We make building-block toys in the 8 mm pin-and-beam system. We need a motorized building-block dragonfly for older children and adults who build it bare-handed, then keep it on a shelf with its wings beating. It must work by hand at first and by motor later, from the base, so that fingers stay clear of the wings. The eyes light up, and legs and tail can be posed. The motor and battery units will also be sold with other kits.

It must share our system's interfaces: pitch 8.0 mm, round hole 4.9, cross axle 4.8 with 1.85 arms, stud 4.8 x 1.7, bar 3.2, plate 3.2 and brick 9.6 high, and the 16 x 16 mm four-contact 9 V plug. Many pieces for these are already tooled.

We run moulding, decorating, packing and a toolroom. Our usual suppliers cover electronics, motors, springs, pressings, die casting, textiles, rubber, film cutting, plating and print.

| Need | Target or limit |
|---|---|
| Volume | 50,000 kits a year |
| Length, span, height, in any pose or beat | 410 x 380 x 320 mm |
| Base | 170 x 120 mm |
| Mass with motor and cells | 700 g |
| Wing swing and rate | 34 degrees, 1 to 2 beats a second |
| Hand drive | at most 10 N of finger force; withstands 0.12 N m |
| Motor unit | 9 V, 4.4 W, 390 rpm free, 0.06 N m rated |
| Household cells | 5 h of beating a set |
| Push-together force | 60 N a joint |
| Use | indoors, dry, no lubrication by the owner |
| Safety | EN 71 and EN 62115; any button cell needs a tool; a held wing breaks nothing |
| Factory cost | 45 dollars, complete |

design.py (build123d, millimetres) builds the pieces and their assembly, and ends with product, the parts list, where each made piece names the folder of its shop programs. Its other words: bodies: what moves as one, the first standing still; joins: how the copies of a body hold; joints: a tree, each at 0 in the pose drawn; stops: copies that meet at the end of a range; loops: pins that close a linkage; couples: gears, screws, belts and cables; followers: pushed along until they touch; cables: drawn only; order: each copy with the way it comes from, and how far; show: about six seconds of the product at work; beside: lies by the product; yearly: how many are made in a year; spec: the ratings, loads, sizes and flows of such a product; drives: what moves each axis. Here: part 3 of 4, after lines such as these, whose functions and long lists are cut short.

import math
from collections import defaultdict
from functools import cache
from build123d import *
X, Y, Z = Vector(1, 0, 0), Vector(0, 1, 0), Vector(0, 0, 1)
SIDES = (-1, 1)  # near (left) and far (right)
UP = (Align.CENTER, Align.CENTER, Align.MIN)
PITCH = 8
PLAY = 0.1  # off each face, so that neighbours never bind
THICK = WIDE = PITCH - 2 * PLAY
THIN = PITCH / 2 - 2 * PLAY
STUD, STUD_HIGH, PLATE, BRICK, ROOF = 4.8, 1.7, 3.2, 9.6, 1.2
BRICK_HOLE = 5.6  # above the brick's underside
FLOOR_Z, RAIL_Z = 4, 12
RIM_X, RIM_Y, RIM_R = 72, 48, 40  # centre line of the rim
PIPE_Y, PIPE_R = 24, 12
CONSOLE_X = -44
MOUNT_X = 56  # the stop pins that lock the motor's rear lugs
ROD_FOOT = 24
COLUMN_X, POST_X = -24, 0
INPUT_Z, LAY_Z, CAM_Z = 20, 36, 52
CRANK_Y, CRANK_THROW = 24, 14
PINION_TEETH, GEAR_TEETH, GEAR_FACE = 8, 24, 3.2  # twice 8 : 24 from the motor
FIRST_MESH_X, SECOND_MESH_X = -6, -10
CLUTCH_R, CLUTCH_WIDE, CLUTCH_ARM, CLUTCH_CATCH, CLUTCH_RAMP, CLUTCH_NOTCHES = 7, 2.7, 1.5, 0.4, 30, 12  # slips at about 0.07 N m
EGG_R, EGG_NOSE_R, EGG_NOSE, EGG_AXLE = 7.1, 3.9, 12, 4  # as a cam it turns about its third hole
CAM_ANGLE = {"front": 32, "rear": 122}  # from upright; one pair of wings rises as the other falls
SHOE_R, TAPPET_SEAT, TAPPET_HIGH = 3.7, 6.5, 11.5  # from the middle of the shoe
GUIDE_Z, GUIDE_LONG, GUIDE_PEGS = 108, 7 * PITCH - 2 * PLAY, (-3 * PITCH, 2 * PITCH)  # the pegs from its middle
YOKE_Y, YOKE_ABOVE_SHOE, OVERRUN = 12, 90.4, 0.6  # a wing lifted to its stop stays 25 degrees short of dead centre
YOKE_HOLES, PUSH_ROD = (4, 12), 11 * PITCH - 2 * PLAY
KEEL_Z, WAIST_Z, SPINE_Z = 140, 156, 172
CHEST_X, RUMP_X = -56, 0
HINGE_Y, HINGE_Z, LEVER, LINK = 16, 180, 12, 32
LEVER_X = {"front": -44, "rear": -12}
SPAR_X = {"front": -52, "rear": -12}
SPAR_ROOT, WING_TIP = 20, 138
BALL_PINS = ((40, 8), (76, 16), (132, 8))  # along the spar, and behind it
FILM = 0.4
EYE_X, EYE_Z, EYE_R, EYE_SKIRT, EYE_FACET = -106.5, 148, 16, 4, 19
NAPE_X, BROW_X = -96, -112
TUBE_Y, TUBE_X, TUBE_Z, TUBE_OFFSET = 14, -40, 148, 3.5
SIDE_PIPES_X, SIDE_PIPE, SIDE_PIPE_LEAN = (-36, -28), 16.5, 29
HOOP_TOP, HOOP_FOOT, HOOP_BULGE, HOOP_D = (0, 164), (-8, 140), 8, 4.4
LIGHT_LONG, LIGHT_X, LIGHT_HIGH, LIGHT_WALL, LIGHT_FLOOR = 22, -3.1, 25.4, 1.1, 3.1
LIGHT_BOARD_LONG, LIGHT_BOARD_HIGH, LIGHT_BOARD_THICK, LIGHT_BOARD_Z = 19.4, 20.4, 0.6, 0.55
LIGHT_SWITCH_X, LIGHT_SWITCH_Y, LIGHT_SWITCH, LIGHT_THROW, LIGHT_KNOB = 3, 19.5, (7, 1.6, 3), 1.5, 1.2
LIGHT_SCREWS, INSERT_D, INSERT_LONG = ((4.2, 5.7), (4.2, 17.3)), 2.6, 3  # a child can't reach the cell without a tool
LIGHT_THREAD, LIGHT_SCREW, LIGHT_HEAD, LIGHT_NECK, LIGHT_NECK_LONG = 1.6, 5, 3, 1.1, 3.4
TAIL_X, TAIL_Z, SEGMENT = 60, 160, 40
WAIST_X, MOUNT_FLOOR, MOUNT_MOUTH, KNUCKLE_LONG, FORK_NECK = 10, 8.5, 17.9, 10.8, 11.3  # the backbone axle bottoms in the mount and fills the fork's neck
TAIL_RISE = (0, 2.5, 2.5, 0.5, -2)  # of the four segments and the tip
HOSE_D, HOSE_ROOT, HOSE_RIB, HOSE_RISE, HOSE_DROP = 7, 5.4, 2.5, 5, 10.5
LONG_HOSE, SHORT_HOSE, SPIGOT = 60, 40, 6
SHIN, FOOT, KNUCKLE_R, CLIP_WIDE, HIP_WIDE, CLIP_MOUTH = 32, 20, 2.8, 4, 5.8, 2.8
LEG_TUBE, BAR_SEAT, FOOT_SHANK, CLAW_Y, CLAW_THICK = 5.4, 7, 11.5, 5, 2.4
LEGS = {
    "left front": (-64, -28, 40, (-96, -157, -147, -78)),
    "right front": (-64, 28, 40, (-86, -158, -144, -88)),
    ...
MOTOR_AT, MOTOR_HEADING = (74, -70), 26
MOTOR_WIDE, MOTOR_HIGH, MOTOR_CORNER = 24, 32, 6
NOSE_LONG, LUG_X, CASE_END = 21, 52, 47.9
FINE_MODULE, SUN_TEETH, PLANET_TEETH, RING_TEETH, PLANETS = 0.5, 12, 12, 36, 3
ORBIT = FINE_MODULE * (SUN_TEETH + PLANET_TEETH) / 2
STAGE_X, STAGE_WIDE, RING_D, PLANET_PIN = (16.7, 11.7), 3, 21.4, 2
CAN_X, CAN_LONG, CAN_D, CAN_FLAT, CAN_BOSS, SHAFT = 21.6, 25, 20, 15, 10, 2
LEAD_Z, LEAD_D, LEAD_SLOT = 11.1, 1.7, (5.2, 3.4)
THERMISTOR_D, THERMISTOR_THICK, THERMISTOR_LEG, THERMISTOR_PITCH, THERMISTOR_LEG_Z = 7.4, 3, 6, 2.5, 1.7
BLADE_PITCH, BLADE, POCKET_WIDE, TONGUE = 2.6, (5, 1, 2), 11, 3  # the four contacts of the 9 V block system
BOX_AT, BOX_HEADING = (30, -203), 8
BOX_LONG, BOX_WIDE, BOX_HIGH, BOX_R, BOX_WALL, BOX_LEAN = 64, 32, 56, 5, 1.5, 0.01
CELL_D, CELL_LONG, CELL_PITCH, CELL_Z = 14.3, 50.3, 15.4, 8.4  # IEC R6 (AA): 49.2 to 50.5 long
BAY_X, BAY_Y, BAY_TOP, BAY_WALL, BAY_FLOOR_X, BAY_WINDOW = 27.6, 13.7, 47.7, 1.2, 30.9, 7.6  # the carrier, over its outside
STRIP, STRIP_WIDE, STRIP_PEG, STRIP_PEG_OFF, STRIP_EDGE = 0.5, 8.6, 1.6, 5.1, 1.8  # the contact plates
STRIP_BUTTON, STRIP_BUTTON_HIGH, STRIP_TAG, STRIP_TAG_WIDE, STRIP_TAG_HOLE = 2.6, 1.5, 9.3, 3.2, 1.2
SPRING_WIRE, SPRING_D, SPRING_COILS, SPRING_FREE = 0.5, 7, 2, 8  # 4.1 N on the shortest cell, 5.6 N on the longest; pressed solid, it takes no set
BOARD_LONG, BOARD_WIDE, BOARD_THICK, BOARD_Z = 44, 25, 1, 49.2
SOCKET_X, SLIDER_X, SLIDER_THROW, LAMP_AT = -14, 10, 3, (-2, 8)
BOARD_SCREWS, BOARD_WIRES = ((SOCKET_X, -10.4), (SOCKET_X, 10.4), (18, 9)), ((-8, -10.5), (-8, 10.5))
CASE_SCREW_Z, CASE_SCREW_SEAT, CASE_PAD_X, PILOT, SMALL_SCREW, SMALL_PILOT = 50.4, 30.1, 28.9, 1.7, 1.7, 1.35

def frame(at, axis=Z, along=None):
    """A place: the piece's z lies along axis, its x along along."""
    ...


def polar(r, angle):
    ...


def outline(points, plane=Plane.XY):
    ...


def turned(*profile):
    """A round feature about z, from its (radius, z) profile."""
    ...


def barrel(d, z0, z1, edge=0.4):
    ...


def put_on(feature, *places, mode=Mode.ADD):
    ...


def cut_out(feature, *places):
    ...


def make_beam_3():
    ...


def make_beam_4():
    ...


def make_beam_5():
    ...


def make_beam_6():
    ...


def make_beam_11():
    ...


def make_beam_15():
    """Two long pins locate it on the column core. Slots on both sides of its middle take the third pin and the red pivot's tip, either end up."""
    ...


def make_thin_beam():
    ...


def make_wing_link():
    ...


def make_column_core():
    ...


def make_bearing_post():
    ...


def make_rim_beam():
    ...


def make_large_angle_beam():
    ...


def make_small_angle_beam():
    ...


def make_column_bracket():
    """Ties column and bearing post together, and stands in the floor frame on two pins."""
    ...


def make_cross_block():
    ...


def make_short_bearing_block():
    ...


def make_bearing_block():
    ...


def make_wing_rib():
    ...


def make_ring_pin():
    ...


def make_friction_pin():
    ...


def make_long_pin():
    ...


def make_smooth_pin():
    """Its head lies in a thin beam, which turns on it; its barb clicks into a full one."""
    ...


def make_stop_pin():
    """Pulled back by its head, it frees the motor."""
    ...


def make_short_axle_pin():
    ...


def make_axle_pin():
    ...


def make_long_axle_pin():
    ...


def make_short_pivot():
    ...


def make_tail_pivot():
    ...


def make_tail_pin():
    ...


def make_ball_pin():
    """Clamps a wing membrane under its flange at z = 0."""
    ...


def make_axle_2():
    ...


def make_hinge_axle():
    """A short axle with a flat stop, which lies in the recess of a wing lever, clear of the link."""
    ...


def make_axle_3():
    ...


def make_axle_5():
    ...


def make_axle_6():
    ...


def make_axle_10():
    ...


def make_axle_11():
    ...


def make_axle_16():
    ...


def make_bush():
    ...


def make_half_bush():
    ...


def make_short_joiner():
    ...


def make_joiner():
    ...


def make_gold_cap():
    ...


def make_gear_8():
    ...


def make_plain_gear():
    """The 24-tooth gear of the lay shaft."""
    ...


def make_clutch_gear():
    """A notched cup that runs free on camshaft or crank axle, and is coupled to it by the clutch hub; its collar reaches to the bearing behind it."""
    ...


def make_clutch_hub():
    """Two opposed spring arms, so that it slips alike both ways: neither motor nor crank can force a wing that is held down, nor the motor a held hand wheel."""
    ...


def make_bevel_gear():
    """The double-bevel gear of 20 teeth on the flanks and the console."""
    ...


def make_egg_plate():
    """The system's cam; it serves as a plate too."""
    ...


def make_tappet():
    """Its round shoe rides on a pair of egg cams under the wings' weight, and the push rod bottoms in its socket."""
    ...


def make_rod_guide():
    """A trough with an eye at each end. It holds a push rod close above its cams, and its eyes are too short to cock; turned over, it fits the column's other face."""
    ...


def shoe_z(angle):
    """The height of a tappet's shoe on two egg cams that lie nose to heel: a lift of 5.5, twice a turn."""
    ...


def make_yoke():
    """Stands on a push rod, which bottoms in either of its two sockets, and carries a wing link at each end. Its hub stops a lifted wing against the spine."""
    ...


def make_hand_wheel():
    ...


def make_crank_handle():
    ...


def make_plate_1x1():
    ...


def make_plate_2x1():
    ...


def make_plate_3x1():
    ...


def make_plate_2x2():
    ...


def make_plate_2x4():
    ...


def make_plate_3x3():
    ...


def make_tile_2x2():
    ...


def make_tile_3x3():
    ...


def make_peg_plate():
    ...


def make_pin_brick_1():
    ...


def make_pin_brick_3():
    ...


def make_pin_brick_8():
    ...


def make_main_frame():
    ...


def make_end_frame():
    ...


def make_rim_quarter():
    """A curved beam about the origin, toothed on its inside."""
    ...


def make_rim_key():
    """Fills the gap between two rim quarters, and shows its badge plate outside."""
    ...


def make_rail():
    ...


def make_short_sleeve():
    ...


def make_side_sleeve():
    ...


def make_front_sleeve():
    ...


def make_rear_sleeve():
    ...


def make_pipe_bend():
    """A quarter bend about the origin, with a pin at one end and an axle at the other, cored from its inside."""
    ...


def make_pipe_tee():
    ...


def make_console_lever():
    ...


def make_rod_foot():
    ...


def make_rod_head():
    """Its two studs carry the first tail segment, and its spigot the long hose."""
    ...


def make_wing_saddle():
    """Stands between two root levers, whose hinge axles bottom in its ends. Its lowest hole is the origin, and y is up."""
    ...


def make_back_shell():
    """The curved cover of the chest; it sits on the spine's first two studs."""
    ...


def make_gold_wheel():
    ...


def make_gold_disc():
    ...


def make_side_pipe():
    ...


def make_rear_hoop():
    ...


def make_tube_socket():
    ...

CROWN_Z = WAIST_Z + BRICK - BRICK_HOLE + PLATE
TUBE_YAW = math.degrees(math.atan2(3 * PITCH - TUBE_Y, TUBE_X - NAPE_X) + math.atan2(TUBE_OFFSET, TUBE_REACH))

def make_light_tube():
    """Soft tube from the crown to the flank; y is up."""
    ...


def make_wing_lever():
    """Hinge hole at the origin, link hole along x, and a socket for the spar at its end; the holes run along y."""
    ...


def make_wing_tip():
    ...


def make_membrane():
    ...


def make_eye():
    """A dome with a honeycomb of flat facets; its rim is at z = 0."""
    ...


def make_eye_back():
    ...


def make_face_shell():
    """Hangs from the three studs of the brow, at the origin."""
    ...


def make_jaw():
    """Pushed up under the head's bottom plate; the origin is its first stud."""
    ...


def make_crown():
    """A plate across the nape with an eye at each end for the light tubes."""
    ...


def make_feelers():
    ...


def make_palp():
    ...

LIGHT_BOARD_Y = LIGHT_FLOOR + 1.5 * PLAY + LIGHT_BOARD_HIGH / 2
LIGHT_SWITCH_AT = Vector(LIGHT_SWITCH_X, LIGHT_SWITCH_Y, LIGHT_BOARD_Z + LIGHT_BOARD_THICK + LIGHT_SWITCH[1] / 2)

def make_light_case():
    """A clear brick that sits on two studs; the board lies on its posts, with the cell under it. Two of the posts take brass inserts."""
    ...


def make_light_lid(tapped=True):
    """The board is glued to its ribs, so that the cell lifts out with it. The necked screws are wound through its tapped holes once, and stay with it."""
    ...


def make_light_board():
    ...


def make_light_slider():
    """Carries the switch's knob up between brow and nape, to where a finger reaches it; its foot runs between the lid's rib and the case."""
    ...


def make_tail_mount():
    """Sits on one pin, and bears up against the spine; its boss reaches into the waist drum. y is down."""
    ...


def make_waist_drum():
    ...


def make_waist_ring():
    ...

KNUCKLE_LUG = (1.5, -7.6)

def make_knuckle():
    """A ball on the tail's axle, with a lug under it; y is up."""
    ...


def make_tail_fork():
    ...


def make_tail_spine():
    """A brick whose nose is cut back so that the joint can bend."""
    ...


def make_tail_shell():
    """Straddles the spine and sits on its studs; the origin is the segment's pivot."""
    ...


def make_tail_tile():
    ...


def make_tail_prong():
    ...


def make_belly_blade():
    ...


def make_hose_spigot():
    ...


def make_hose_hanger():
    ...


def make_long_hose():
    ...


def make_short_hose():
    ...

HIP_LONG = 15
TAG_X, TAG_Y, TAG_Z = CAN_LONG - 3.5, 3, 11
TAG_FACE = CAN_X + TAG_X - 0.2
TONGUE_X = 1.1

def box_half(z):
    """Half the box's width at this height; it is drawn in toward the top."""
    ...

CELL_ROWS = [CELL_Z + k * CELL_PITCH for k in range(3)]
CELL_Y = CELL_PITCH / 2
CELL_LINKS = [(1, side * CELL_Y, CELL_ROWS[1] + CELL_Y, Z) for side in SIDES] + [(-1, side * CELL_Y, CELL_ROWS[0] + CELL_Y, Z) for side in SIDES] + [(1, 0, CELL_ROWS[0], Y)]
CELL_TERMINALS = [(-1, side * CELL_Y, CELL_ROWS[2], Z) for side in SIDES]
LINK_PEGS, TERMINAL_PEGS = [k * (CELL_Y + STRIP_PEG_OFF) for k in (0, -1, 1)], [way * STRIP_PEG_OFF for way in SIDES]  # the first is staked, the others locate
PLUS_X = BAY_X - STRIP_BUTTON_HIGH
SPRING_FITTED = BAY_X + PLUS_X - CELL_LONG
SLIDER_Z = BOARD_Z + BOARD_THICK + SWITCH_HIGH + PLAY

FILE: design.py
def contact_plate(edge, buttons, holes):
    """A flat plate along x, with a button raised toward +z for each cell."""
    r = STRIP_BUTTON / 2
    button = turned((0, -1), (r + STRIP_BUTTON_HIGH, -1), (r + STRIP_BUTTON_HIGH, 0), (r, STRIP_BUTTON_HIGH), (0, STRIP_BUTTON_HIGH))
    with BuildPart() as part:
        with BuildSketch() as plan:
            add(outline(edge))
            fillet(plan.vertices(), STRIP)
            for x, d in holes:
                with Locations((x, 0)):
                    Circle(d / 2, mode=Mode.SUBTRACT)
        extrude(amount=STRIP, dir=Z)
        put_on(button, *[(x, 0, STRIP) for x in buttons])
        cut_out(button, *[(x, 0, 0) for x in buttons])
    return part.part


def both_sides(*half):
    return [(x, -wide / 2) for x, wide in half] + [(x, wide / 2) for x, wide in half[::-1]]


LINK_END, TERMINAL_END = LINK_PEGS[-1] + STRIP_EDGE, STRIP_PEG_OFF + STRIP_EDGE
LINK_PLATE = (both_sides((-LINK_END, STRIP_WIDE), (LINK_END, STRIP_WIDE)), (-CELL_Y, CELL_Y), [(x, STRIP_PEG) for x in LINK_PEGS])
TERMINAL_PLATE = (both_sides((-TERMINAL_END, STRIP_WIDE), (TERMINAL_END, STRIP_WIDE), (TERMINAL_END, STRIP_TAG_WIDE), (STRIP_TAG + STRIP_TAG_WIDE / 2, STRIP_TAG_WIDE)),
                  (0,), [*[(x, STRIP_PEG) for x in TERMINAL_PEGS], (STRIP_TAG, STRIP_TAG_HOLE)])


def make_cell_link():
    return contact_plate(*LINK_PLATE)


def make_cell_terminal():
    return contact_plate(*TERMINAL_PLATE)


def make_cell_spring():
    """Soldered round a plate's button; it presses the cell's minus end."""
    with BuildPart() as part:
        Cylinder(SPRING_D / 2, SPRING_FITTED, align=UP)
        Cylinder(SPRING_D / 2 - SPRING_WIRE, SPRING_FITTED, align=UP, mode=Mode.SUBTRACT)
    return part.part


def make_cell():
    with BuildPart() as part:
        add(barrel(CELL_D, 0, CELL_LONG - 1.2))
        add(barrel(5.1, 1, CELL_LONG, 0.1))
    return part.part


def screw(d, long):
    """Bought: a pan-head screw for plastics."""
    r, head, high = d / 2, 0.95 * d, 0.83 * d
    with BuildPart() as part:
        add(turned((0, -long), (0.09 * d, -long), (r, 0.8 * d - long), (r, 0), (head, 0), (head, 0.48 * d), (0.64 * d, high), (0, high)))
        cross_recess(d, high)
    return part.part


def cross_recess(d, top):
    with Locations((0, 0, top)):
        Box(d, d / 4, 0.7 * d, mode=Mode.SUBTRACT)
        Box(d / 4, d, 0.7 * d, mode=Mode.SUBTRACT)


def make_board_screw():
    return screw(SMALL_SCREW, 5)


def make_case_screw():
    return screw(2.2, 6.5)


def make_light_screw():
    """Bought: a captive countersunk screw, necked under its head; z = 0 is the top of its head."""
    r, neck, head = LIGHT_THREAD / 2, LIGHT_NECK / 2, LIGHT_HEAD / 2
    with BuildPart() as part:
        add(turned((0, -LIGHT_SCREW), (r - 0.2, -LIGHT_SCREW), (r, 0.2 - LIGHT_SCREW), (r, -LIGHT_NECK_LONG), (neck, -LIGHT_NECK_LONG), (neck, neck - head), (head, 0), (0, 0)))
        cross_recess(LIGHT_THREAD, 0)
    return part.part


def make_insert():
    with BuildPart() as part:
        add(turned((LIGHT_THREAD / 2, 0), (LIGHT_THREAD / 2, -INSERT_LONG), (INSERT_D / 2, -INSERT_LONG), (INSERT_D / 2, 0)))
    return part.part


# ---------------------------------------------------------------- The building steps

MODEL = Pos(0, 0, -PLAY)  # the floor frames lie on the table
places, bodies, joins = defaultdict(list), defaultdict(list, frame=[]), []
joints, stops, loops, couples, followers = [], [], [], [], []


def listed(vector):
    return [round(v, 4) + 0.0 for v in Vector(vector)]


class Build:
    """A page of the booklet: it notes where each copy goes, what holds it, and from where it is put on."""

    def __init__(self, place, body="frame", steps=None, name=None):
        self.place, self.body, self.name, self.steps = place, body, name, [] if steps is None else steps
        self.copies = []

    def point(self, at):
        return listed((self.place * Pos(Vector(at))).position)

    def way(self, direction):
        return listed(((self.place * Pos(direction)).position - self.place.position).normalized())

    def step(self, names, come, travel):
        self.steps.append({"put": names, "from": self.way(come), "travel": travel} if self.steps else {"put": names})

    def put(self, piece, at, axis=Z, along=None, come=None, snap=(), press=(), travel=40):
        places[piece].append(self.place * frame(at, axis, along))
        name = f"{piece}-{len(places[piece])}"
        bodies[self.body].append(name)
        joins.extend([name, other, "snap"] for other in snap)
        joins.extend([name, other, "press"] for other in press)
        self.step([name], come or axis, travel)
        return name

    def pin(self, at, way, into, piece="Friction pin", along=None):
        """A pin, pushed in along way until its collar seats."""
        return self.put(piece, at, way, along, come=-way, snap=[into])

    def long_pin(self, at, way, through):
        """A long pin, long end first: it stands out on both sides of the beam."""
        return self.put("Long pin", at, way, come=-way, press=[through])

    def on(self, body, place=Location()):
        return Build(self.place * place, body, self.steps)

    def aside(self, name, body=None, place=Location()):
        return Build(self.place * place, body or self.body, name=name)

    def fit(self, group, come, travel=60):
        order.append({"group": group.name, "steps": group.steps})
        self.step(["@" + group.name], come, travel)

    def joint(self, name, on, moves, at, axis, kind="hinge", **more):
        joints.append({"name": name, "type": kind, "on": on, "moves": moves, "at": self.point(at), "axis": self.way(axis), **more})


def clock(angle):
    """A direction across the shafts, from upright toward the far side."""
    return Vector(0, *polar(1, 90 - angle))


def heading(angle):
    """A direction in the side view, from aft toward up."""
    run, rise = polar(1, angle)
    return Vector(run, 0, rise)


def meshed(angle, teeth, other_teeth, toward):
    """Where a tooth of the other gear stands when one of this gear stands at angle."""
    return toward + 180 - (angle - toward) * teeth / other_teeth + 180 / other_teeth


order = []
table = Build(MODEL)
SIDE_NAME = {-1: "left", 1: "right"}

def build_base(b):
    main = b.put("Main frame", (0, 0, FLOOR_Z))
    frames, keys, rims = {}, {}, {}
    for end in SIDES:
        pins = [b.pin((end * 28, side * PITCH, FLOOR_Z), -end * X, main, along=Y) for side in SIDES]
        frames[end] = b.put("End frame", (end * 40, 0, FLOOR_Z), Z, end * X, end * X, snap=pins)
        pins = [b.pin((end * 52, side * 2 * PITCH, FLOOR_Z), -end * X, frames[end]) for side in SIDES]
        tie = b.put("Beam 5", (end * 56, -2 * PITCH, FLOOR_Z), end * X, Y, snap=pins)
        keys[end] = b.put("Rim key", (end * (RIM_X - PITCH), 0, FLOOR_Z), Z, end * X, end * X, snap=[tie])
    for side in SIDES:
        pins = [b.pin((end * 2 * PITCH, side * (RIM_Y - 4), FLOOR_Z), -side * Y, main) for end in SIDES]
        rims[side] = b.put("Rim beam", (-3 * PITCH, side * RIM_Y, FLOOR_Z), Z, X, side * Y, snap=pins)

    for end in SIDES:  # the rim quarters click under the rails one by one; then each end goes down on four or five pegs
        rail = b.aside(("front" if end < 0 else "rear") + " rails")
        sleeve = rail.put("Front sleeve" if end < 0 else "Rear sleeve", (end * RIM_X, 0, RAIL_Z), Z, Y, snap=[keys[end]] * (end < 0))
        for side in SIDES:
            bow = rail.put("Rail", (end * (RIM_X - RIM_R + 4), side * (RIM_Y - RIM_R + 4), RAIL_Z), end * side * Z, end * X, side * Y, press=[sleeve])
            long = rail.put("Side sleeve", (end * 28, side * RIM_Y, RAIL_Z), come=-end * X, snap=[rims[side]], press=[bow])
            rail.put("Rim quarter", (end * (RIM_X - RIM_R), side * (RIM_Y - RIM_R), FLOOR_Z), Z, end * X if end == side else side * Y, -Z, snap=[sleeve, long])
            bar = rail.put("Black axle 3", (end * 16, side * RIM_Y, RAIL_Z), -end * X, press=[long])
            rail.put("Short sleeve", (end * PITCH, side * RIM_Y, RAIL_Z), come=-end * X, snap=[rims[side]], press=[bar])
        b.fit(rail, Z)

    for side in SIDES:  # the pipe arches
        pipes = b.aside(SIDE_NAME[side] + " pipes")
        middle = Vector(0, side * PIPE_Y, PITCH + PIPE_R)
        tee = pipes.put("Pipe tee", middle, Z, side * X)
        for piece, out, floor in (("Pipe bend", -X, main), ("Pipe bend", X, main), ("Gold pipe bend", side * Y, rims[side])):
            pipes.put(piece, middle + (out - Z) * PIPE_R, (Z + out).cross(Z - out), Z + out, out, snap=[floor], press=[tee])
        b.fit(pipes, Z)

    for side in SIDES:  # the motor mounts swing out on their blue pins to let the motor in; they are listed as fixed
        mount = b.aside(SIDE_NAME[side] + " motor mount")
        foot = b.pin((MOUNT_X - 2 * PITCH, side * 3 * PITCH, PITCH), -Z, frames[1], "Blue pin")
        upright = mount.put("Beam 3", (MOUNT_X, side * 2 * PITCH, RAIL_Z), Y, Z)
        low, high = (mount.pin((MOUNT_X, side * 20, z), -side * Y, upright) for z in (RAIL_Z, INPUT_Z))
        mount.put("Bearing block", (MOUNT_X - 2 * PITCH, side * 3 * PITCH, RAIL_Z), side * Y, X, snap=[low, foot])
        mount.put("Short bearing block", (MOUNT_X - PITCH, side * 3 * PITCH, INPUT_Z), side * Y, X, snap=[high])
        mount.put("Stop pin", (MOUNT_X, side * 20, INPUT_Z + PITCH), -side * Y, come=side * Y, press=[upright])
        b.fit(mount, Z)

    # The console
    z = PITCH - PLAY
    low = b.put("Peg plate", (CONSOLE_X, 0, z), press=[frames[-1]])
    low = b.put("Plate 2x4", (CONSOLE_X, 0, z + PLATE), press=[low])
    z += 2 * PLATE
    corners = {(end, side): b.put("Pin brick 1", (CONSOLE_X + end * 4, side * 12, z + BRICK_HOLE), Z, Y if (end, side) == (-1, 1) else X, press=[low]) for end in SIDES for side in SIDES}
    for k in range(3):
        low = b.put("Plate 2x2", (CONSOLE_X, 0, z + k * PLATE), press=[low])
    top = b.put("Plate 2x4", (CONSOLE_X, 0, z + BRICK), press=[low, *corners.values()])
    for side in SIDES:
        b.put("Tile 2x2", (CONSOLE_X, side * PITCH, z + BRICK + PLATE), press=[top])
    b.put("Console lever", (CONSOLE_X - PITCH, 12, z + BRICK_HOLE), Z, -X, -X, snap=[corners[-1, 1]])
    hub = b.put("Red axle pin", (CONSOLE_X + 4, -2 * PITCH, z + BRICK_HOLE), -Y, snap=[corners[1, -1]])
    b.put("Bevel gear", (CONSOLE_X + 4, -20, z + BRICK_HOLE), -Y, press=[hub], travel=10)

    foot = b.put("Rod foot", (RIM_X, 0, RAIL_Z + PITCH / 2), snap=[sleeve])
    return main, b.put("Tail rod", (RIM_X, 0, ROD_FOOT + 8 * PITCH), press=[foot], travel=30)


PAIRS = {"front": -1, "rear": 1}  # before or behind the column
YOKE_Z = {pair: shoe_z(angle) + YOKE_ABOVE_SHOE for pair, angle in CAM_ANGLE.items()}


def wing_rise(yoke_z):
    """The wing's angle above level, from the triangle of yoke pin, link pin and hinge."""
    hinge = Vector(HINGE_Y - YOKE_Y, HINGE_Z - yoke_z)
    return math.degrees(math.asin((LINK**2 - LEVER**2 - hinge.length**2) / (2 * LEVER * hinge.length)) - math.atan2(hinge.X, hinge.Y))


def link_ends(pair, side):
    """Where a wing's link is pinned to the yoke and to the lever."""
    x = LEVER_X[pair] + PAIRS[pair] * (THICK + THIN + 4 * PLAY) / 2
    return Vector(x, side * YOKE_Y, YOKE_Z[pair]), Vector(x, side * HINGE_Y, HINGE_Z) + clock(side * (90 - wing_rise(YOKE_Z[pair]))) * LEVER


def build_links(b, yokes):
    for side in SIDES:
        for pair, way in PAIRS.items():
            foot, head = link_ends(pair, side)
            b.on(f"{SIDE_NAME[side]} {pair} link").put("Wing link", foot, way * X, head - foot)
            b.on(pair + " rod").pin(foot - way * X * PITCH / 4, -way * X, yokes[pair], "Smooth pin")


def build_push_rods(b, core):
    yokes, tappets = {}, {}
    for pair, way in PAIRS.items():
        x, foot, name = COLUMN_X + way * PITCH, shoe_z(CAM_ANGLE[pair]), pair + " rod"
        rod = b.aside(name, name)
        tappets[pair] = rod.put("Tappet", (x, 0, foot))
        bar = rod.put("Push rod", (x, 0, foot + TAPPET_SEAT + PUSH_ROD / 2), press=[tappets[pair]])
        rod.on("frame").put("Rod guide", (x, 0, GUIDE_Z), -way * Z, -way * X, Z, snap=[core], travel=100)
        rod.put("Half bush", (x, 0, GUIDE_Z + (GUIDE_LONG + THIN) / 2 + foot - shoe_z(90) + OVERRUN), press=[bar], travel=60)
        yokes[pair] = rod.put("Yoke", (LEVER_X[pair], 0, YOKE_Z[pair]), Z, -way * X, press=[bar])
        b.fit(rod, way * X)
        b.joint(name, "frame", name, (x, 0, GUIDE_Z), Z, "slide", range=[round(shoe_z(angle) - foot + way * OVERRUN, 2) for way, angle in zip(SIDES, (90, 0))])
    return yokes, tappets


def build_gearing(b, tappets):
    """Motor input, 8 : 24, lay shaft, 8 : 24, clutch, camshaft; the hand crank turns the clutch gear 24 : 24, through a clutch of its own."""
    cam_angle = CAM_ANGLE["front"]
    lay_angle = meshed(cam_angle, GEAR_TEETH, PINION_TEETH, 180)
    input_angle = meshed(lay_angle, GEAR_TEETH, PINION_TEETH, 180)
    cam, lay, drive = b.on("camshaft"), b.on("lay shaft"), b.on("input shaft")

    def egg(pair, end, come, press=()):
        nose = clock(CAM_ANGLE[pair]) * end
        return cam.put("Egg plate", Vector(COLUMN_X + PAIRS[pair] * PITCH + end * PITCH / 4, 0, CAM_Z) - nose * EGG_AXLE, X, nose, come, press=press)

    eggs = {"rear": [egg("rear", end, -Y) for end in SIDES]}
    shaft = cam.put("Yellow axle 5", (COLUMN_X + PITCH, 0, CAM_Z), X, clock(cam_angle), press=eggs["rear"], travel=60)
    eggs["front"] = [egg("front", end, -X, [shaft]) for end in SIDES[::-1]]
    followers.extend({"joint": pair + " rod", "between": [tappets[pair], *eggs[pair]], "toward": -1} for pair in PAIRS)
    cam.put("Clutch hub", (SECOND_MESH_X - (THIN - CLUTCH_WIDE) / 2, 0, CAM_Z), X, clock(cam_angle), press=[shaft])
    wheel = cam.put("Gear 24", (SECOND_MESH_X, 0, CAM_Z), -X, clock(cam_angle), X)  # it slips on its hub under overload, but is listed as one body with it

    inlet = drive.put("Axle 5", (COLUMN_X + 2 * PITCH, 0, INPUT_Z), X, clock(input_angle), travel=60)  # its free end enters the motor's socket
    drive.put("Bush", (COLUMN_X + PITCH, 0, INPUT_Z), X, clock(input_angle), press=[inlet])
    middle = lay.put("Red axle 5", (COLUMN_X + 2 * PITCH, 0, LAY_Z), X, clock(lay_angle), travel=60)
    pinion = lay.put("Gear 8", (SECOND_MESH_X, 0, LAY_Z), X, clock(lay_angle), press=[middle])
    large = lay.put("Lay gear", (FIRST_MESH_X, 0, LAY_Z), X, clock(lay_angle), press=[middle])
    small = drive.put("Gear 8", (FIRST_MESH_X, 0, INPUT_Z), X, clock(input_angle), press=[inlet])
    post = b.put("Bearing post", (POST_X, 0, RAIL_Z), Y, Z, X)
    lay.put("Half bush", (POST_X + 6, 0, LAY_Z), X, clock(lay_angle), press=[middle])

    for name, z in (("camshaft", CAM_Z), ("lay shaft", LAY_Z), ("input shaft", INPUT_Z)):
        b.joint(name, "frame", name, (POST_X, 0, z), X)
    couples.append({"follows": "lay shaft", "drive": "camshaft", "ratio": -GEAR_TEETH / PINION_TEETH, "between": [pinion, wheel]})
    couples.append({"follows": "input shaft", "drive": "lay shaft", "ratio": -GEAR_TEETH / PINION_TEETH, "between": [small, large]})
    return post, wheel, meshed(cam_angle, GEAR_TEETH, GEAR_TEETH, 90) - 90


def build_column_foot(b, core, post, wheel, crank_angle, floor):
    pins, brackets = defaultdict(list), {}
    uprights = {}
    for x, centre, levels in ((COLUMN_X, core, (28, 44)), (POST_X, post, (12, 44))):
        through = [b.long_pin((x, -4, z), Y, centre) for z in levels]
        for side in SIDES:
            tall = (x, side) == (COLUMN_X, 1)  # on the far side one beam runs past the camshaft and up the column
            more = [b.pin((x, 4, CAM_Z + PITCH), -Y, core)] if tall else []
            uprights[x, side] = b.put("Beam 15" if tall else "Beam 5", (x, side * PITCH, RAIL_Z), side * Y, Z, snap=through + more)
    for side in SIDES:
        pins = [b.pin((x, side * 12, z), -side * Y, uprights[x, side]) for x, z in ((COLUMN_X, 12), (COLUMN_X, 20), (POST_X, 20))]
        brackets[side] = b.put("Column bracket", (COLUMN_X, side * 2 * PITCH, RAIL_Z), -Y, X, side * Y, snap=[*pins, floor])
    b.put("Yellow axle 5", (POST_X, 0, 28), -Y, press=brackets.values(), travel=60)

    # The hand crank, on the far side
    spacer = b.put("Beam 3", (COLUMN_X, 2 * PITCH, 28), Y, Z)
    front = [b.put("Long pin", (COLUMN_X, 20, 36), -Y, come=Y, snap=[uprights[COLUMN_X, 1]], press=[spacer]), b.pin((COLUMN_X, 20, 44), -Y, spacer)]
    rear = [b.pin((POST_X, 20, z), -Y, brackets[1]) for z in (36, 44)]
    crank, arm = b.aside("hand crank", "hand crank"), clock(crank_angle)
    shaft = crank.put("Axle 5", (-12, CRANK_Y, CAM_Z), X, arm)
    crank.put("Bush", (COLUMN_X + PITCH, CRANK_Y, CAM_Z), -X, arm, press=[shaft])  # keeps the clutch together when the hand wheel is off
    crank.put("Clutch hub", (SECOND_MESH_X - (THIN - CLUTCH_WIDE) / 2, CRANK_Y, CAM_Z), X, arm, press=[shaft])
    gear = crank.put("Gear 24", (SECOND_MESH_X, CRANK_Y, CAM_Z), -X, arm, X)  # it slips on its hub too, and is listed as one body with it
    for x, way, pins in ((COLUMN_X, -X, front), (POST_X, X, rear)):
        crank.on("frame").put("Bearing block", (x, CRANK_Y, CAM_Z), Y, -Z, way, snap=pins)
    crank.put("Teal half bush", (COLUMN_X - 6, CRANK_Y, CAM_Z), -X, arm, press=[shaft])
    b.fit(crank, Y)
    disc, grip = crank.aside("hand wheel"), Vector(POST_X + PITCH, CRANK_Y, CAM_Z) + arm * CRANK_THROW
    disc.put("Hand wheel", (POST_X + 6, CRANK_Y, CAM_Z), X, arm, press=[shaft])
    handle = disc.on("crank handle")
    handle.pin(grip, X, handle.put("Crank handle", grip + X * 4, X), "Smooth pin")
    b.fit(disc, X)
    b.joint("hand crank", "frame", "hand crank", (POST_X, CRANK_Y, CAM_Z), X)
    b.joint("crank handle", "hand crank", "crank handle", grip, X)
    couples.insert(0, {"follows": "camshaft", "drive": "hand crank", "ratio": -1, "between": [wheel, gear]})
    return uprights[COLUMN_X, 1]


def build_thorax(b, core, mast, yokes):
    """The frame is stacked across, from the near side to the far one."""
    held = defaultdict(list)  # the pins that wait for each of the far beams
    pivot = b.put("Red pivot", (COLUMN_X, 0, 76), -Y, press=[core])
    b.put("Thin beam", (COLUMN_X, -6, 76), -Y, Z, press=[pivot])

    def upright(name, side, pins, through=()):
        piece, at, axis, along = {
            "column": ("Beam 11" if side < 0 else "Grey beam 6", (COLUMN_X, side * PITCH, SPINE_Z), Y, -Z),
            "chest": ("Large angle beam", (CHEST_X, side * PITCH, KEEL_Z), -Y, Z),
            "rump": ("Black beam 5", (RUMP_X, side * PITCH, KEEL_Z), Y, Z),
            "collar": ("Small angle beam", (CHEST_X - PITCH, side * PITCH, WAIST_Z), Y, -X),
        }[name]
        return b.put(piece, at, axis, along, side * Y, snap=pins, press=through)

    def stand(name, at):
        """A long pin whose short end sits in a near beam."""
        held[name].append(b.put("Long pin", at, Y, snap=[near[name]]))
        return held[name][-1]

    ties = [b.put("Long pin", (COLUMN_X, -4, z), Y, come=-Y, snap=[mast], press=[core]) for z in (100, 116)]
    near = {"column": upright("column", -1, ties)}
    spine = b.put("Spine", (CHEST_X, 0, SPINE_Z), come=Y, press=[stand("column", (COLUMN_X, -4, SPINE_Z))])
    build_links(b, yokes)
    for name, x in (("chest", CHEST_X), ("rump", RUMP_X)):
        held[name].append(b.long_pin((x, -4, SPINE_Z), Y, spine))
        near[name] = upright(name, -1, held[name])
    necks = [b.put("Beam 6", (CHEST_X, 0, KEEL_Z), Y, -X, press=[stand("chest", (CHEST_X - k * PITCH, -4, KEEL_Z)) for k in (1, 2)]),
             b.put("Beam 6", (CHEST_X, 0, WAIST_Z), Y, -X, press=[stand("chest", (CHEST_X, -4, WAIST_Z))])]
    held["collar"] = [b.long_pin((CHEST_X - 2 * PITCH, -4, WAIST_Z), Y, necks[1])]
    near["collar"] = upright("collar", -1, held["collar"])
    mount = b.put("Tail mount", (RUMP_X, 0, TAIL_Z), Y, X, press=[stand("rump", (RUMP_X, -4, WAIST_Z))])
    keel_pin = b.put("Long pin", (RUMP_X, -4, KEEL_Z), -Y, come=Y, press=[near["rump"]])
    spigot = b.put("Hose spigot", (RUMP_X, 0, KEEL_Z), Y, heading(HOSE_RISE), snap=[keel_pin])
    beams = {-1: near, 1: {name: upright(name, 1, held[name]) for name in near}}

    keels, saddles = {}, {}
    for side in SIDES:
        out, y, mine = side * Y, side * 12, beams[side]
        pins = [b.pin((x, y, KEEL_Z), -out, mine[name]) for name, x in (("chest", CHEST_X - 3 * PITCH), ("chest", CHEST_X), ("column", COLUMN_X) if side < 0 else ("rump", RUMP_X))]
        pins.append(keel_pin if side < 0 else b.put("Long pin", (COLUMN_X, y, KEEL_Z), -out, come=out, snap=[core], press=[mine["column"]]))
        keels[side] = b.put("Dark beam 11", (RUMP_X, side * 2 * PITCH, KEEL_Z), out, -X, snap=pins)
        pins = [b.pin((COLUMN_X, y, WAIST_Z + way * PITCH), -out, mine["column"]) for way in SIDES]
        saddles[side] = b.put("Wing saddle", (COLUMN_X, side * HINGE_Y, KEEL_Z + PITCH), -Y, X, out, snap=pins)

        # The plates on the column
        low = b.put("Short axle pin", (COLUMN_X, y, 108), out, snap=[mine["column"] if side < 0 else mast])
        hanger = b.aside(SIDE_NAME[side] + " column plate")
        egg = hanger.put("Egg plate", (COLUMN_X - EGG_NOSE, side * 14, 108), out, X, press=[low])
        hook = hanger.put("Short axle pin", (COLUMN_X - PITCH, y, 108), out, come=-out, press=[egg])
        hanger.put("Beam 4", (COLUMN_X - PITCH, side * PITCH, 108), out, -Z, -out, snap=[hook])
        b.fit(hanger, out)
        high = b.put("Blue axle pin", (COLUMN_X, y, 132), out, snap=[mine["column"]])
        b.put("Egg plate", (COLUMN_X, side * 14, 132 - EGG_NOSE), out, Z, press=[high])
        b.put("Gold cap", (COLUMN_X, side * 16, 132), out, press=[high])
    return spine, necks, mount, spigot, beams, keels, saddles


def build_wing(b, pair, side, saddle):
    name, way, rise = f"{SIDE_NAME[side]} {pair} wing", PAIRS[pair], wing_rise(YOKE_Z[pair])
    x, spar_x, out = LEVER_X[pair], SPAR_X[pair], side * Y
    wing = b.aside(name, name, Pos(0, side * HINGE_Y, HINGE_Z) * Rot(side * rise, 0, 0))

    def at(span, aft=0.0, up=0.0):
        return Vector(spar_x + aft, side * span, up)

    lever = wing.put("Wing lever", (x, 0, 0), Z, out)
    holders = [lever]
    if pair == "front":  # the front spar stands one hole ahead of its lever
        short = wing.put("Black axle 2", at(SPAR_ROOT + PITCH, PITCH), out, press=[lever])
        holders = [wing.put("Thin beam", at(span, PITCH), out, -X, press=[short]) for span in (30, 34)]
    spar = wing.put("Spar", at(SPAR_ROOT + 8 * PITCH), out, press=holders)
    if pair == "front":
        wing.put("Short joiner", at(SPAR_ROOT + 4), -out, press=[spar])
    else:
        wing.put("Short joiner", at(SPAR_ROOT + 12), out, press=[spar], travel=140)
    blocks = [wing.put("Cross block", at(BALL_PINS[0][0]), come=out, press=[spar], travel=130)]
    rib = wing.aside(name + " rib")
    blocks.append(rib.put("Wing rib", at(BALL_PINS[1][0]), press=[spar]))
    stay = rib.put("Axle 10", at(86, PITCH), out, press=[blocks[1]], travel=70)
    rib.put("Joiner", at(64, PITCH), -out, press=[stay])
    wing.fit(rib, out, 130)
    for piece, span in (("Half bush", 82), ("Half bush", 88), ("Bush", 96)):
        wing.put(piece, at(span), out, press=[spar], travel=90)
    blocks.append(wing.put("Cross block", at(BALL_PINS[2][0]), come=out, press=[spar]))
    wing.put("Wing tip", at(WING_TIP), -side * Z, out, out, press=[spar])
    wing.put("Membrane", at(0, 0, THICK / 2 + FILM * (side > 0)), -side * Z, out, Z)
    for (span, aft), block in zip(BALL_PINS, blocks):
        wing.put("Ball pin", at(span, aft, THICK / 2 + FILM), snap=[block])
    b.fit(wing, Z)
    b.put("Hinge axle", (x + way * THICK / 2, side * HINGE_Y, HINGE_Z), -way * X, come=way * X, press=[saddle])

    (foot, head), link = link_ends(pair, side), name.replace("wing", "link")
    b.on(name).pin(head - way * X * PITCH / 4, -way * X, lever, "Smooth pin")
    b.joint(name, "frame", name, (x, side * HINGE_Y, HINGE_Z), side * X)
    b.joint(link, name, link, head, X)
    loops.append({"between": [link, pair + " rod"], "at": b.point(foot), "axis": [1, 0, 0]})


def build_tail(b, mount, spigot, rod):
    shaft = b.put("Black axle 6", (RUMP_X + MOUNT_FLOOR + 3 * PITCH - PLAY, 0, TAIL_Z), X, press=[mount])
    b.put("Waist drum", (WAIST_X, 0, TAIL_Z), X, press=[shaft], travel=60)
    b.put("Waist ring", (WAIST_X + 2 * PITCH, 0, TAIL_Z), X, press=[shaft])
    b.put("Black half bush", (WAIST_X + 3 * PITCH + THIN / 2 - PLAY, 0, TAIL_Z), X, press=[shaft])
    ball = Vector(TAIL_X - FORK_NECK - PLAY - KNUCKLE_LONG / 2, 0, TAIL_Z)
    knuckle = b.put("Knuckle", ball, -Y, X, X, press=[shaft])
    fork = b.put("Tail fork", (TAIL_X, 0, TAIL_Z), come=X, press=[shaft])
    lug = ball + Vector(KNUCKLE_LUG[0], 0, KNUCKLE_LUG[1])
    short = b.put("Black axle 2", lug, -Y, press=[knuckle])
    for side in SIDES:
        b.put("Teal thin beam", lug + side * Y * 6, side * Y, X, press=[short])
    slope = heading(HOSE_RISE)
    hose = b.put("Long hose", Vector(RUMP_X, 0, KEEL_Z) + slope * SPIGOT, slope, Y, press=[spigot])
    head = b.put("Rod head", (RIM_X, 0, ROD_FOOT + 15 * PITCH), come=slope, press=[hose, rod])

    tail, at, seat = b.aside("tail"), Vector(TAIL_X, 0, TAIL_Z), BRICK - BRICK_HOLE
    names = ["frame", "tail 2", "tail 3", "tail 4", "tail tip"]
    segments = [tail.on(name, Pos(at + sum((heading(r) for r in TAIL_RISE[:k]), Vector()) * SEGMENT) * Rot(0, -rise, 0)) for k, (name, rise) in enumerate(zip(names[:4], TAIL_RISE))]
    first = spine = segments[0].put("Tail spine", (0, 0, 0), press=[head])
    for k, segment in enumerate(segments):
        mine = spine
        if k < 3:
            axle = segment.put("Black axle 2", (3 * PITCH, 0, 0), -Y, press=[mine])
            egg = segment.put("Teal egg plate", (SEGMENT - EGG_NOSE, -6, 0), -Y, X, press=[axle])
            pivot = segment.put("Tail pivot", (SEGMENT, 0, 0), Y, press=[egg])
            spine = segments[k + 1].put("Tail spine", (0, 0, 0), come=Y)
            segment.put("Teal egg plate", (SEGMENT - EGG_NOSE, 6, 0), Y, X, press=[axle, pivot])
            for side in SIDES:
                segment.put("Half bush", (SEGMENT, side * 10, 0), side * Y, press=[pivot])
            segment.joint(names[k + 1], names[k], names[k + 1], (SEGMENT, 0, 0), -Y, range=RANGES[names[k + 1]], holds_by=[pivot, spine])
        else:
            tip = segment.on(names[4], Pos(4 * PITCH, 0, 0) * Rot(0, TAIL_RISE[3] - TAIL_RISE[4], 0))
            pivot = tip.put("Short pivot", (0, 0, 0), -Y)
            for side in SIDES:
                tip.put("Tail prong", (0, side * 6, 0), side * Y, press=[pivot])
            tip.joint(names[4], names[3], names[4], (0, 0, 0), -Y, range=RANGES[names[4]], holds_by=[pivot, mine])
        shell = segment.put("Tail shell", (0, 0, 0), press=[mine])
        riser = segment.put("Teal plate 2x1", (3.5 * PITCH, 0, seat), press=[mine])
        segment.put("Tail tile", (0, 0, seat + PLATE), press=[shell, riser])
        if k == 1:
            hanger = segment.put("Hose hanger", (PITCH, 0, -BRICK_HOLE), come=-Z, press=[mine])
            segment.put("Short hose", (PITCH + 3, 0, -HOSE_DROP), X, press=[hanger])
        else:
            segment.put("Belly blade", (3 * PITCH, 0, -BRICK_HOLE), come=-Z, press=[mine])
    b.fit(tail, Z)
    b.put("Tail pin", (TAIL_X, 0, TAIL_Z), Y, come=-Y, snap=[fork], press=[first])


def build_light(b, plate):
    case = b.put("Light case", (0, 0, 0), press=[plate])
    for x, y in LIGHT_SCREWS:
        b.put("Insert", (x, y, LIGHT_BOARD_Z), press=[case])
    tray, knob_at = b.aside("light board"), LIGHT_SWITCH_AT - X * LIGHT_THROW / 2
    board = tray.put("Light board", (LIGHT_X, LIGHT_BOARD_Y, LIGHT_BOARD_Z))
    switch = tray.put("Light switch", LIGHT_SWITCH_AT, Y, come=Z)
    knob = tray.on("light slider").put("Light knob", knob_at, Y)
    tray.steps[-2]["put"] += tray.steps.pop()["put"]
    joins.append([switch, board, "solder"])
    tray.on("light slider").put("Light slider", knob_at + Y * (LIGHT_SWITCH[2] + PLAY), Y, press=[knob])
    joins.append([tray.put("Light lid", (0, 0, 0)), board, "glue"])
    b.fit(tray, Z)
    for x, y in LIGHT_SCREWS:
        b.put("Light screw", (x, y, THICK / 2))
    b.joint("light switch", "frame", "light slider", knob_at, X, "slide", range=[0, LIGHT_THROW], holds_by=[knob, switch])
    stops.extend({"joint": "light switch", "at": end, "between": [knob, switch]} for end in (0, LIGHT_THROW))


def build_head(b, necks):
    pins = [b.long_pin((NAPE_X, -4, z), Y, neck) for z, neck in zip((KEEL_Z, WAIST_Z), necks)]
    low, high, seat = {}, {}, BRICK - BRICK_HOLE
    for side in SIDES:
        cheek = b.aside(SIDE_NAME[side] + " cheek")
        low[side] = under = cheek.put("Pin brick 3", (BROW_X, side * PITCH, KEEL_Z), snap=pins[:1])
        for k in range(2):
            under = cheek.put("Plate 1x1", (BROW_X, side * PITCH, KEEL_Z + seat + k * PLATE), press=[under])
        high[side] = cheek.put("Pin brick 3", (BROW_X, side * PITCH, WAIST_Z), snap=pins[1:], press=[under])
        b.fit(cheek, side * Y)
    chin, floor, roof = b.aside("chin"), KEEL_Z - BRICK_HOLE - PLATE, WAIST_Z + seat
    plate = chin.put("Plate 3x3", (BROW_X + PITCH, 0, floor), press=low.values())
    light = b.aside("light", place=frame((BROW_X + PITCH / 2, 0, floor + PLATE), -Y, X))
    build_light(light, plate)
    chin.fit(light, Z)
    b.fit(chin, -Z)
    brow, nape = (b.put("Plate 3x1", (x, 0, roof), Z, Y, press=high.values()) for x in (BROW_X, NAPE_X))
    face = b.put("Face shell", (BROW_X, 0, CROWN_Z), press=[brow])
    b.put("Feelers", (BROW_X, 0, CROWN_Z + PLATE), press=[face])
    b.put("Jaw", (BROW_X, 0, floor), come=-Z, press=[plate])
    for side in SIDES:
        b.put("Palp", (NAPE_X, side * PITCH, floor), come=-Z, press=[plate])
        back = b.put("Eye back", (EYE_X, side * 12, EYE_Z), side * Y, side * Z, press=[low[side], high[side]])
        b.put("Eye", (EYE_X, side * 12, EYE_Z), side * Y, side * Z, press=[back])
    return b.put("Crown", (NAPE_X, 0, CROWN_Z), press=[nape])


def build_trim(b, spine, beams, keels, saddles, crown):
    top = SPINE_Z + BRICK - BRICK_HOLE
    b.put("Back shell", (CHEST_X, 0, top), press=[spine])
    plate = b.put("Plate 3x3", (CHEST_X + 3 * PITCH, 0, top), press=[spine])
    b.put("Tile 3x3", (CHEST_X + 3 * PITCH, 0, top + PLATE), press=[plate])
    b.put("Tile 3x3", (CHEST_X + 6 * PITCH, 0, top), press=[spine])
    for side in SIDES:
        out, collar = side * Y, beams[side]["collar"]
        b.put("Gold wheel", (CHEST_X - 3 * PITCH, side * 18, WAIST_Z), out, press=[collar])
        b.put("Gold disc", (CHEST_X - PITCH, side * 12, WAIST_Z + 12), out, -Z, press=[collar])
        red = b.put("Red axle pin", (CHEST_X - PITCH, side * 12, WAIST_Z), out, snap=[collar])
        b.put("Cross block", (CHEST_X - PITCH, side * 16, WAIST_Z), X, -Z, out, press=[red])
        hub = b.put("Long axle pin", (COLUMN_X, side * 20, WAIST_Z), out, snap=[saddles[side]])
        b.put("Black half bush", (COLUMN_X, side * 22, WAIST_Z), out, press=[hub])

        red = b.pin((RUMP_X, side * 12, KEEL_Z + PITCH), -out, beams[side]["rump"], "Red pin")
        post = b.put("Black beam 3", (RUMP_X, side * 16, KEEL_Z + PITCH), out, Z, snap=[red])
        ends = [Vector(x, side * 22.6, z) for x, z in (HOOP_FOOT, HOOP_TOP)]
        b.put("Rear hoop", (ends[0] + ends[1]) / 2, out, (ends[1] - ends[0]) * side, press=[post, keels[side]])

        ring = b.put("Black ring pin", (TUBE_X, side * 24, KEEL_Z), Z, -out, out, snap=[keels[side]])
        aft = Vector(polar(1, side * TUBE_YAW))
        lead = b.aside(SIDE_NAME[side] + " light tube")
        tube = lead.put("Light tube", (NAPE_X, side * TUBE_Y, CROWN_Z), aft.cross(Z), aft, press=[crown])
        lead.put("Tube socket", (TUBE_X, side * 24, TUBE_Z), Z, side * aft, aft, snap=[ring], press=[tube])
        b.fit(lead, Z, 12)
        for x in SIDE_PIPES_X:
            b.put("Side pipe", (x, side * 22, SPINE_Z), out, heading(-90 - SIDE_PIPE_LEAN), press=[saddles[side]])
        b.put("Bevel gear", (COLUMN_X, side * 28, WAIST_Z), out, press=[hub])


def build_leg(b, name, keels):
    x, y, thigh, headings = LEGS[name]
    side, names = int(math.copysign(1, y)), [f"{name} {link}" for link in ("thigh", "shin", "foot")]
    hip = b.put("Hip pin" if abs(y) < 4 * PITCH else "Long hip pin", (x, side * 20, KEEL_Z), side * Y, snap=[keels[side]])
    leg, at, links = b.aside(name + " leg"), Vector(x, y, KEEL_Z), []
    for body, angle, long in zip(names, headings, (thigh, SHIN, FOOT)):
        links.append(leg.on(body, frame(at, -Y, heading(angle))))
        at += heading(angle) * long
    upper, middle, lower = links
    hip_clip = upper.put("Hip clip", (0, 0, 0), come=X)
    bar = upper.put("Thigh bar", (thigh / 2, 0, 0), X, press=[hip_clip])
    if "rear" in name:
        upper.put("Leg collar", (HIP_LONG + 1.7, 0, 0), X, press=[bar])
    knee = upper.put("Knee fork", (thigh, 0, 0), come=X, press=[bar])
    knee_clip = middle.put("Knee clip", (0, 0, 0), come=X)
    middle.put("Leg collar", (PITCH - 1.7, 0, 0), X, press=[knee_clip])
    shin = middle.put("Shin", (SHIN, 0, 0), come=X, press=[knee_clip])
    ankle_clip = lower.put("Ankle clip", (0, 0, 0), come=X)
    foot = lower.put("Foot", (FOOT, 0, 0), come=X, press=[ankle_clip])
    for way in SIDES:
        lower.put("Claw", (FOOT, 0, way * CLAW_Y), way * Z, Vector(polar(1, headings[3] - headings[2])), press=[foot], travel=10)
    b.fit(leg, heading(headings[0]), 5)  # the hip clip's jaws are clear of the bar after 4.2; further out, a rear claw would meet the crank's clutch
    for link, joint, on, pair in zip(links, ("hip", "knee", "ankle"), ("frame", *names), ((hip_clip, hip), (knee_clip, knee), (ankle_clip, shin))):
        link.joint(f"{name} {joint}", on, link.body, (0, 0, 0), Z, range=RANGES[f"{name} {joint}"], holds_by=list(pair))


def build_motor(b):
    """Sun, planets and a fixed ring, twice; each stage gives 4 : 1."""
    nose = b.put("Motor nose", (0, 0, 0))
    b.on("motor output").put("Output carrier", (0, 0, 0), X)
    ring = b.put("Ring gear", (STAGE_X[1], 0, 0), X, clock(90 - 180 / RING_TEETH))
    b.joint("motor", "frame", "motor output", (0, 0, 0), X)
    planets = {}
    for stage, carrier in ((1, "motor output"), (0, "first carrier")):
        for k in range(PLANETS):
            name, at = f"planet {stage + 1}{'abc'[k]}", Vector(STAGE_X[stage], *polar(ORBIT, 360 * k / PLANETS))
            planets[stage] = b.on(name).put("Planet", at, X, clock(90 - 180 / PLANET_TEETH))
            b.joint(name, carrier, name, at, X)
            couples.append({"follows": name, "drive": "motor" if stage else carrier, "ratio": -RING_TEETH / PLANET_TEETH, "between": [planets[stage], ring], "planet": True})
        if stage:
            sun = b.on("first carrier").put("First carrier", (STAGE_X[1], 0, 0), X)
            b.joint("first carrier", "frame", "first carrier", (STAGE_X[1], 0, 0), X)
            couples.append({"follows": "first carrier", "drive": "motor", "ratio": 1 + RING_TEETH / SUN_TEETH, "between": [sun, planets[1]], "planet": True})
    unit = b.aside("can motor")
    can = unit.put("Can motor", (CAN_X, 0, 0))
    shaft = unit.on("armature").put("Armature shaft", (CAN_X, 0, 0), X)
    unit.steps[0]["put"] += unit.steps.pop()["put"]
    unit.put("Motor plate", (STAGE_X[0] + STAGE_WIDE + 0.2, 0, 0), X, come=-X)
    pinion = unit.on("armature").put("Motor pinion", (STAGE_X[0], 0, 0), X, come=-X, press=[shaft])
    joins.append([unit.put("Capacitor", (TAG_FACE - 1, 0, CAN_D / 2 + PLAY), come=-X, travel=10), can, "solder"])
    joins.append([unit.put("Thermistor", (TAG_FACE - THERMISTOR_LEG, TAG_Y - THERMISTOR_PITCH / 2, CAN_D / 2)), can, "solder"])
    b.fit(unit, X)
    b.joint("armature", "frame", "armature", (CAN_X, 0, 0), X)
    couples.append({"follows": "armature", "drive": "first carrier", "ratio": 1 + RING_TEETH / SUN_TEETH, "between": [pinion, planets[0]], "planet": True})
    cover = b.aside("motor case")
    case = cover.put("Motor case", (0, 0, 0), snap=[nose], press=[can])
    cover.put("Lead grommet", (CASE_END - ROOF, 0, LEAD_Z), X, Y, -X, press=[case])
    b.fit(cover, X)


def build_box(b):
    b.put("Box frame", (0, 0, 0))
    top = BOARD_Z + BOARD_THICK
    panel = b.aside("switch board")
    board = panel.put("Switch board", (0, 0, BOARD_Z))
    switch = panel.put("Switch", (SLIDER_X, 0, top))
    knob = panel.on("slider").put("Switch knob", (SLIDER_X, 0, top))
    panel.steps[-2]["put"] += panel.steps.pop()["put"]
    socket = panel.put("Socket", (SOCKET_X, 0, top), Z, -Y)
    joins.extend([part, board, "solder"] for part in (switch, socket))
    panel.on("slider").put("Slider", (SLIDER_X, 0, SLIDER_Z), press=[knob])
    b.fit(panel, -Z, 80)
    for x, y in BOARD_SCREWS:
        b.put("Board screw", (x, y, BOARD_Z), -Z, travel=70)
    bays = b.aside("cell carrier")
    carrier = bays.put("Cell carrier", (0, 0, 0))
    cells = [(side, z, side * (-1) ** row) for side in SIDES for row, z in enumerate(CELL_ROWS)]  # with the end at which their plus lies
    for piece, spots in (("Cell link", CELL_LINKS), ("Cell terminal", CELL_TERMINALS)):
        for way, y, z, run in spots:
            plate = bays.put(piece, (way * (BAY_X + STRIP), y, z), -way * X, run, way * X)
            joins.append([carrier, plate, "stake"])
            for side, row_z, plus in cells:
                if plus != way and math.hypot(side * CELL_Y - y, row_z - z) < PITCH:
                    joins.append([bays.put("Cell spring", (way * BAY_X, side * CELL_Y, row_z), -way * X, travel=10), plate, "solder"])
    b.fit(bays, -Z, 80)
    for way in SIDES:
        b.put("Case screw", (way * CASE_SCREW_SEAT, 0, CASE_SCREW_Z), way * X)
    for side, z, plus in cells:  # each goes in against its spring, which then pushes it onto the button
        cell = b.put("Cell", (plus * (PLUS_X - CELL_LONG), side * CELL_Y, z), plus * X)
        b.steps[-1] = {"put": [cell], "path": [listed(Vector(b.way(way)) * far) for way, far in ((-plus * X, 0.5), (side * Y, 40))]}
    for side in SIDES:
        up = (Z - side * Y * BOX_LEAN).normalized()
        b.put("Box door", (0, side * (box_half(0) - 0.04), 0.03), -side * X.cross(up), -side * X, -up, snap=[carrier], travel=60)
    b.joint("slider", "frame", "slider", (SLIDER_X, 0, top), X, "slide", range=[-SLIDER_THROW, SLIDER_THROW], holds_by=[knob, switch])
    stops.extend({"joint": "slider", "at": way * SLIDER_THROW, "between": [knob, switch]} for way in SIDES)


# How far the joints that are posed by hand go from the pose as drawn, until two pieces meet; a leg goes further once its neighbour is moved
RANGES = {
    "tail 2": [-11, 6], "tail 3": [-7, 8], "tail 4": [-6, 10], "tail tip": [-177, 44],
    "left front hip": [-62, 27], "left front knee": [-58, 51], "left front ankle": [-119, 99],
    "right front hip": [-64, 16], "right front knee": [-47, 28], "right front ankle": [-123, 68],
    "left middle hip": [-21, 42], "left middle knee": [-30, 77], "left middle ankle": [-87, 98],
    "right middle hip": [-13, 41], "right middle knee": [-16, 52], "right middle ankle": [-46, 104],
    "left rear hip": [-36, 34], "left rear knee": [-26, 211], "left rear ankle": [-118, 100],
    "right rear hip": [-25, 3], "right rear knee": [-15, 4], "right rear ankle": [-83, 8],
}

box = table.aside("battery box", place=Pos(*BOX_AT, PLAY) * Rot(0, 0, BOX_HEADING))
build_box(box)
table.fit(box, Z, 80)

floor_frame_copy, tail_rod = build_base(table)
insect = table.aside("dragonfly")
column = insect.put("Column core", (COLUMN_X, 0, RAIL_Z), Y, Z)
yoke_copies, tappet_copies = build_push_rods(insect, column)
mast_copy = build_column_foot(insect, column, *build_gearing(insect, tappet_copies), floor_frame_copy)
spine_copy, neck_copies, mount_copy, spigot_copy, side_beams, keel_copies, saddle_copies = build_thorax(insect, column, mast_copy, yoke_copies)
for wing_side in SIDES:
    for wing_pair in PAIRS:
        build_wing(insect, wing_pair, wing_side, saddle_copies[wing_side])

build_tail(insect, mount_copy, spigot_copy, tail_rod)
build_trim(insect, spine_copy, side_beams, keel_copies, saddle_copies, build_head(insect, neck_copies))
for leg in LEGS:
    build_leg(insect, leg, keel_copies)
table.fit(insect, Z, 180)

motor = table.aside("motor", place=Pos(*MOTOR_AT, MOTOR_HIGH / 2 + PLAY) * Rot(0, 0, MOTOR_HEADING))
build_motor(motor)
table.fit(motor, Z)
PLUG_WAY = Vector(0, PITCH - PLAY + TONGUE_X, TONGUE).normalized()  # it lies on its front edge and its tongue
PLUG_AT, PLUG_UP = Vector(50, -30, (PITCH - PLAY) * PLUG_WAY.Z - MOTOR_HIGH / 2), X.cross(PLUG_WAY)
Build(motor.place, steps=table.steps).put("Plug", PLUG_AT, PLUG_UP, PLUG_WAY, Z)
order += table.steps

if __name__ == "__main__":
    main_frame = make_main_frame()
    end_frame = make_end_frame()
    rim_beam = make_rim_beam()
    rim_quarter = make_rim_quarter()
    rim_key = make_rim_key()
    rail = make_rail()
    short_sleeve = make_short_sleeve()
    side_sleeve = make_side_sleeve()
    front_sleeve = make_front_sleeve()
    rear_sleeve = make_rear_sleeve()
    pipe_bend = make_pipe_bend()
    pipe_tee = make_pipe_tee()
    peg_plate = make_peg_plate()
    console_lever = make_console_lever()
    rod_foot = make_rod_foot()
    rod_head = make_rod_head()
    beam_3 = make_beam_3()
    beam_4 = make_beam_4()
    beam_5 = make_beam_5()
    beam_6 = make_beam_6()
    beam_11 = make_beam_11()
    beam_15 = make_beam_15()
    thin_beam = make_thin_beam()
    wing_link = make_wing_link()
    column_core = make_column_core()
    bearing_post = make_bearing_post()
    large_angle_beam = make_large_angle_beam()
    small_angle_beam = make_small_angle_beam()
    column_bracket = make_column_bracket()
    cross_block_piece = make_cross_block()
    short_bearing_block = make_short_bearing_block()
    bearing_block = make_bearing_block()
    wing_rib = make_wing_rib()
    ring_pin = make_ring_pin()
    friction_pin = make_friction_pin()
    long_pin = make_long_pin()
    smooth_pin = make_smooth_pin()
    stop_pin = make_stop_pin()
    short_axle_pin = make_short_axle_pin()
    axle_pin_piece = make_axle_pin()
    long_axle_pin = make_long_axle_pin()
    short_pivot = make_short_pivot()
    tail_pivot = make_tail_pivot()
    tail_pin = make_tail_pin()
    ball_pin = make_ball_pin()
    axle_2 = make_axle_2()
    hinge_axle = make_hinge_axle()
    axle_3 = make_axle_3()
    axle_5 = make_axle_5()
    axle_6 = make_axle_6()
    axle_10 = make_axle_10()
    axle_11 = make_axle_11()
    axle_16 = make_axle_16()
    bush_piece = make_bush()
    half_bush = make_half_bush()
    short_joiner = make_short_joiner()
    joiner_piece = make_joiner()
    gold_cap = make_gold_cap()
    gear_8 = make_gear_8()
    clutch_gear = make_clutch_gear()
    plain_gear = make_plain_gear()
    clutch_hub = make_clutch_hub()
    bevel_gear = make_bevel_gear()
    egg_plate = make_egg_plate()
    tappet = make_tappet()
    rod_guide = make_rod_guide()
    yoke = make_yoke()
    hand_wheel = make_hand_wheel()
    crank_handle = make_crank_handle()
    plate_2x1 = make_plate_2x1()
    plate_3x1 = make_plate_3x1()
    plate_2x2 = make_plate_2x2()
    plate_2x4 = make_plate_2x4()
    plate_3x3 = make_plate_3x3()
    plate_1x1 = make_plate_1x1()
    tile_2x2 = make_tile_2x2()
    tile_3x3 = make_tile_3x3()
    pin_brick_1 = make_pin_brick_1()
    pin_brick_3 = make_pin_brick_3()
    pin_brick_8 = make_pin_brick_8()
    wing_saddle = make_wing_saddle()
    back_shell = make_back_shell()
    gold_wheel = make_gold_wheel()
    gold_disc = make_gold_disc()
    side_pipe = make_side_pipe()
    rear_hoop = make_rear_hoop()
    tube_socket = make_tube_socket()
    light_tube = make_light_tube()
    wing_lever = make_wing_lever()
    wing_tip = make_wing_tip()
    membrane = make_membrane()
    eye = make_eye()
    eye_back = make_eye_back()
    face_shell = make_face_shell()
    jaw = make_jaw()
    crown = make_crown()
    feelers = make_feelers()
    palp = make_palp()
    light_case = make_light_case()
    light_lid = make_light_lid()
    light_board = make_light_board()
    light_slider = make_light_slider()
    tail_mount = make_tail_mount()
    waist_drum = make_waist_drum()
    waist_ring = make_waist_ring()
    knuckle = make_knuckle()
    tail_fork = make_tail_fork()
    tail_spine = make_tail_spine()
    tail_shell = make_tail_shell()
    tail_tile = make_tail_tile()
    tail_prong = make_tail_prong()
    belly_blade = make_belly_blade()
    hose_spigot = make_hose_spigot()
    hose_hanger = make_hose_hanger()
    long_hose = make_long_hose()
    short_hose = make_short_hose()
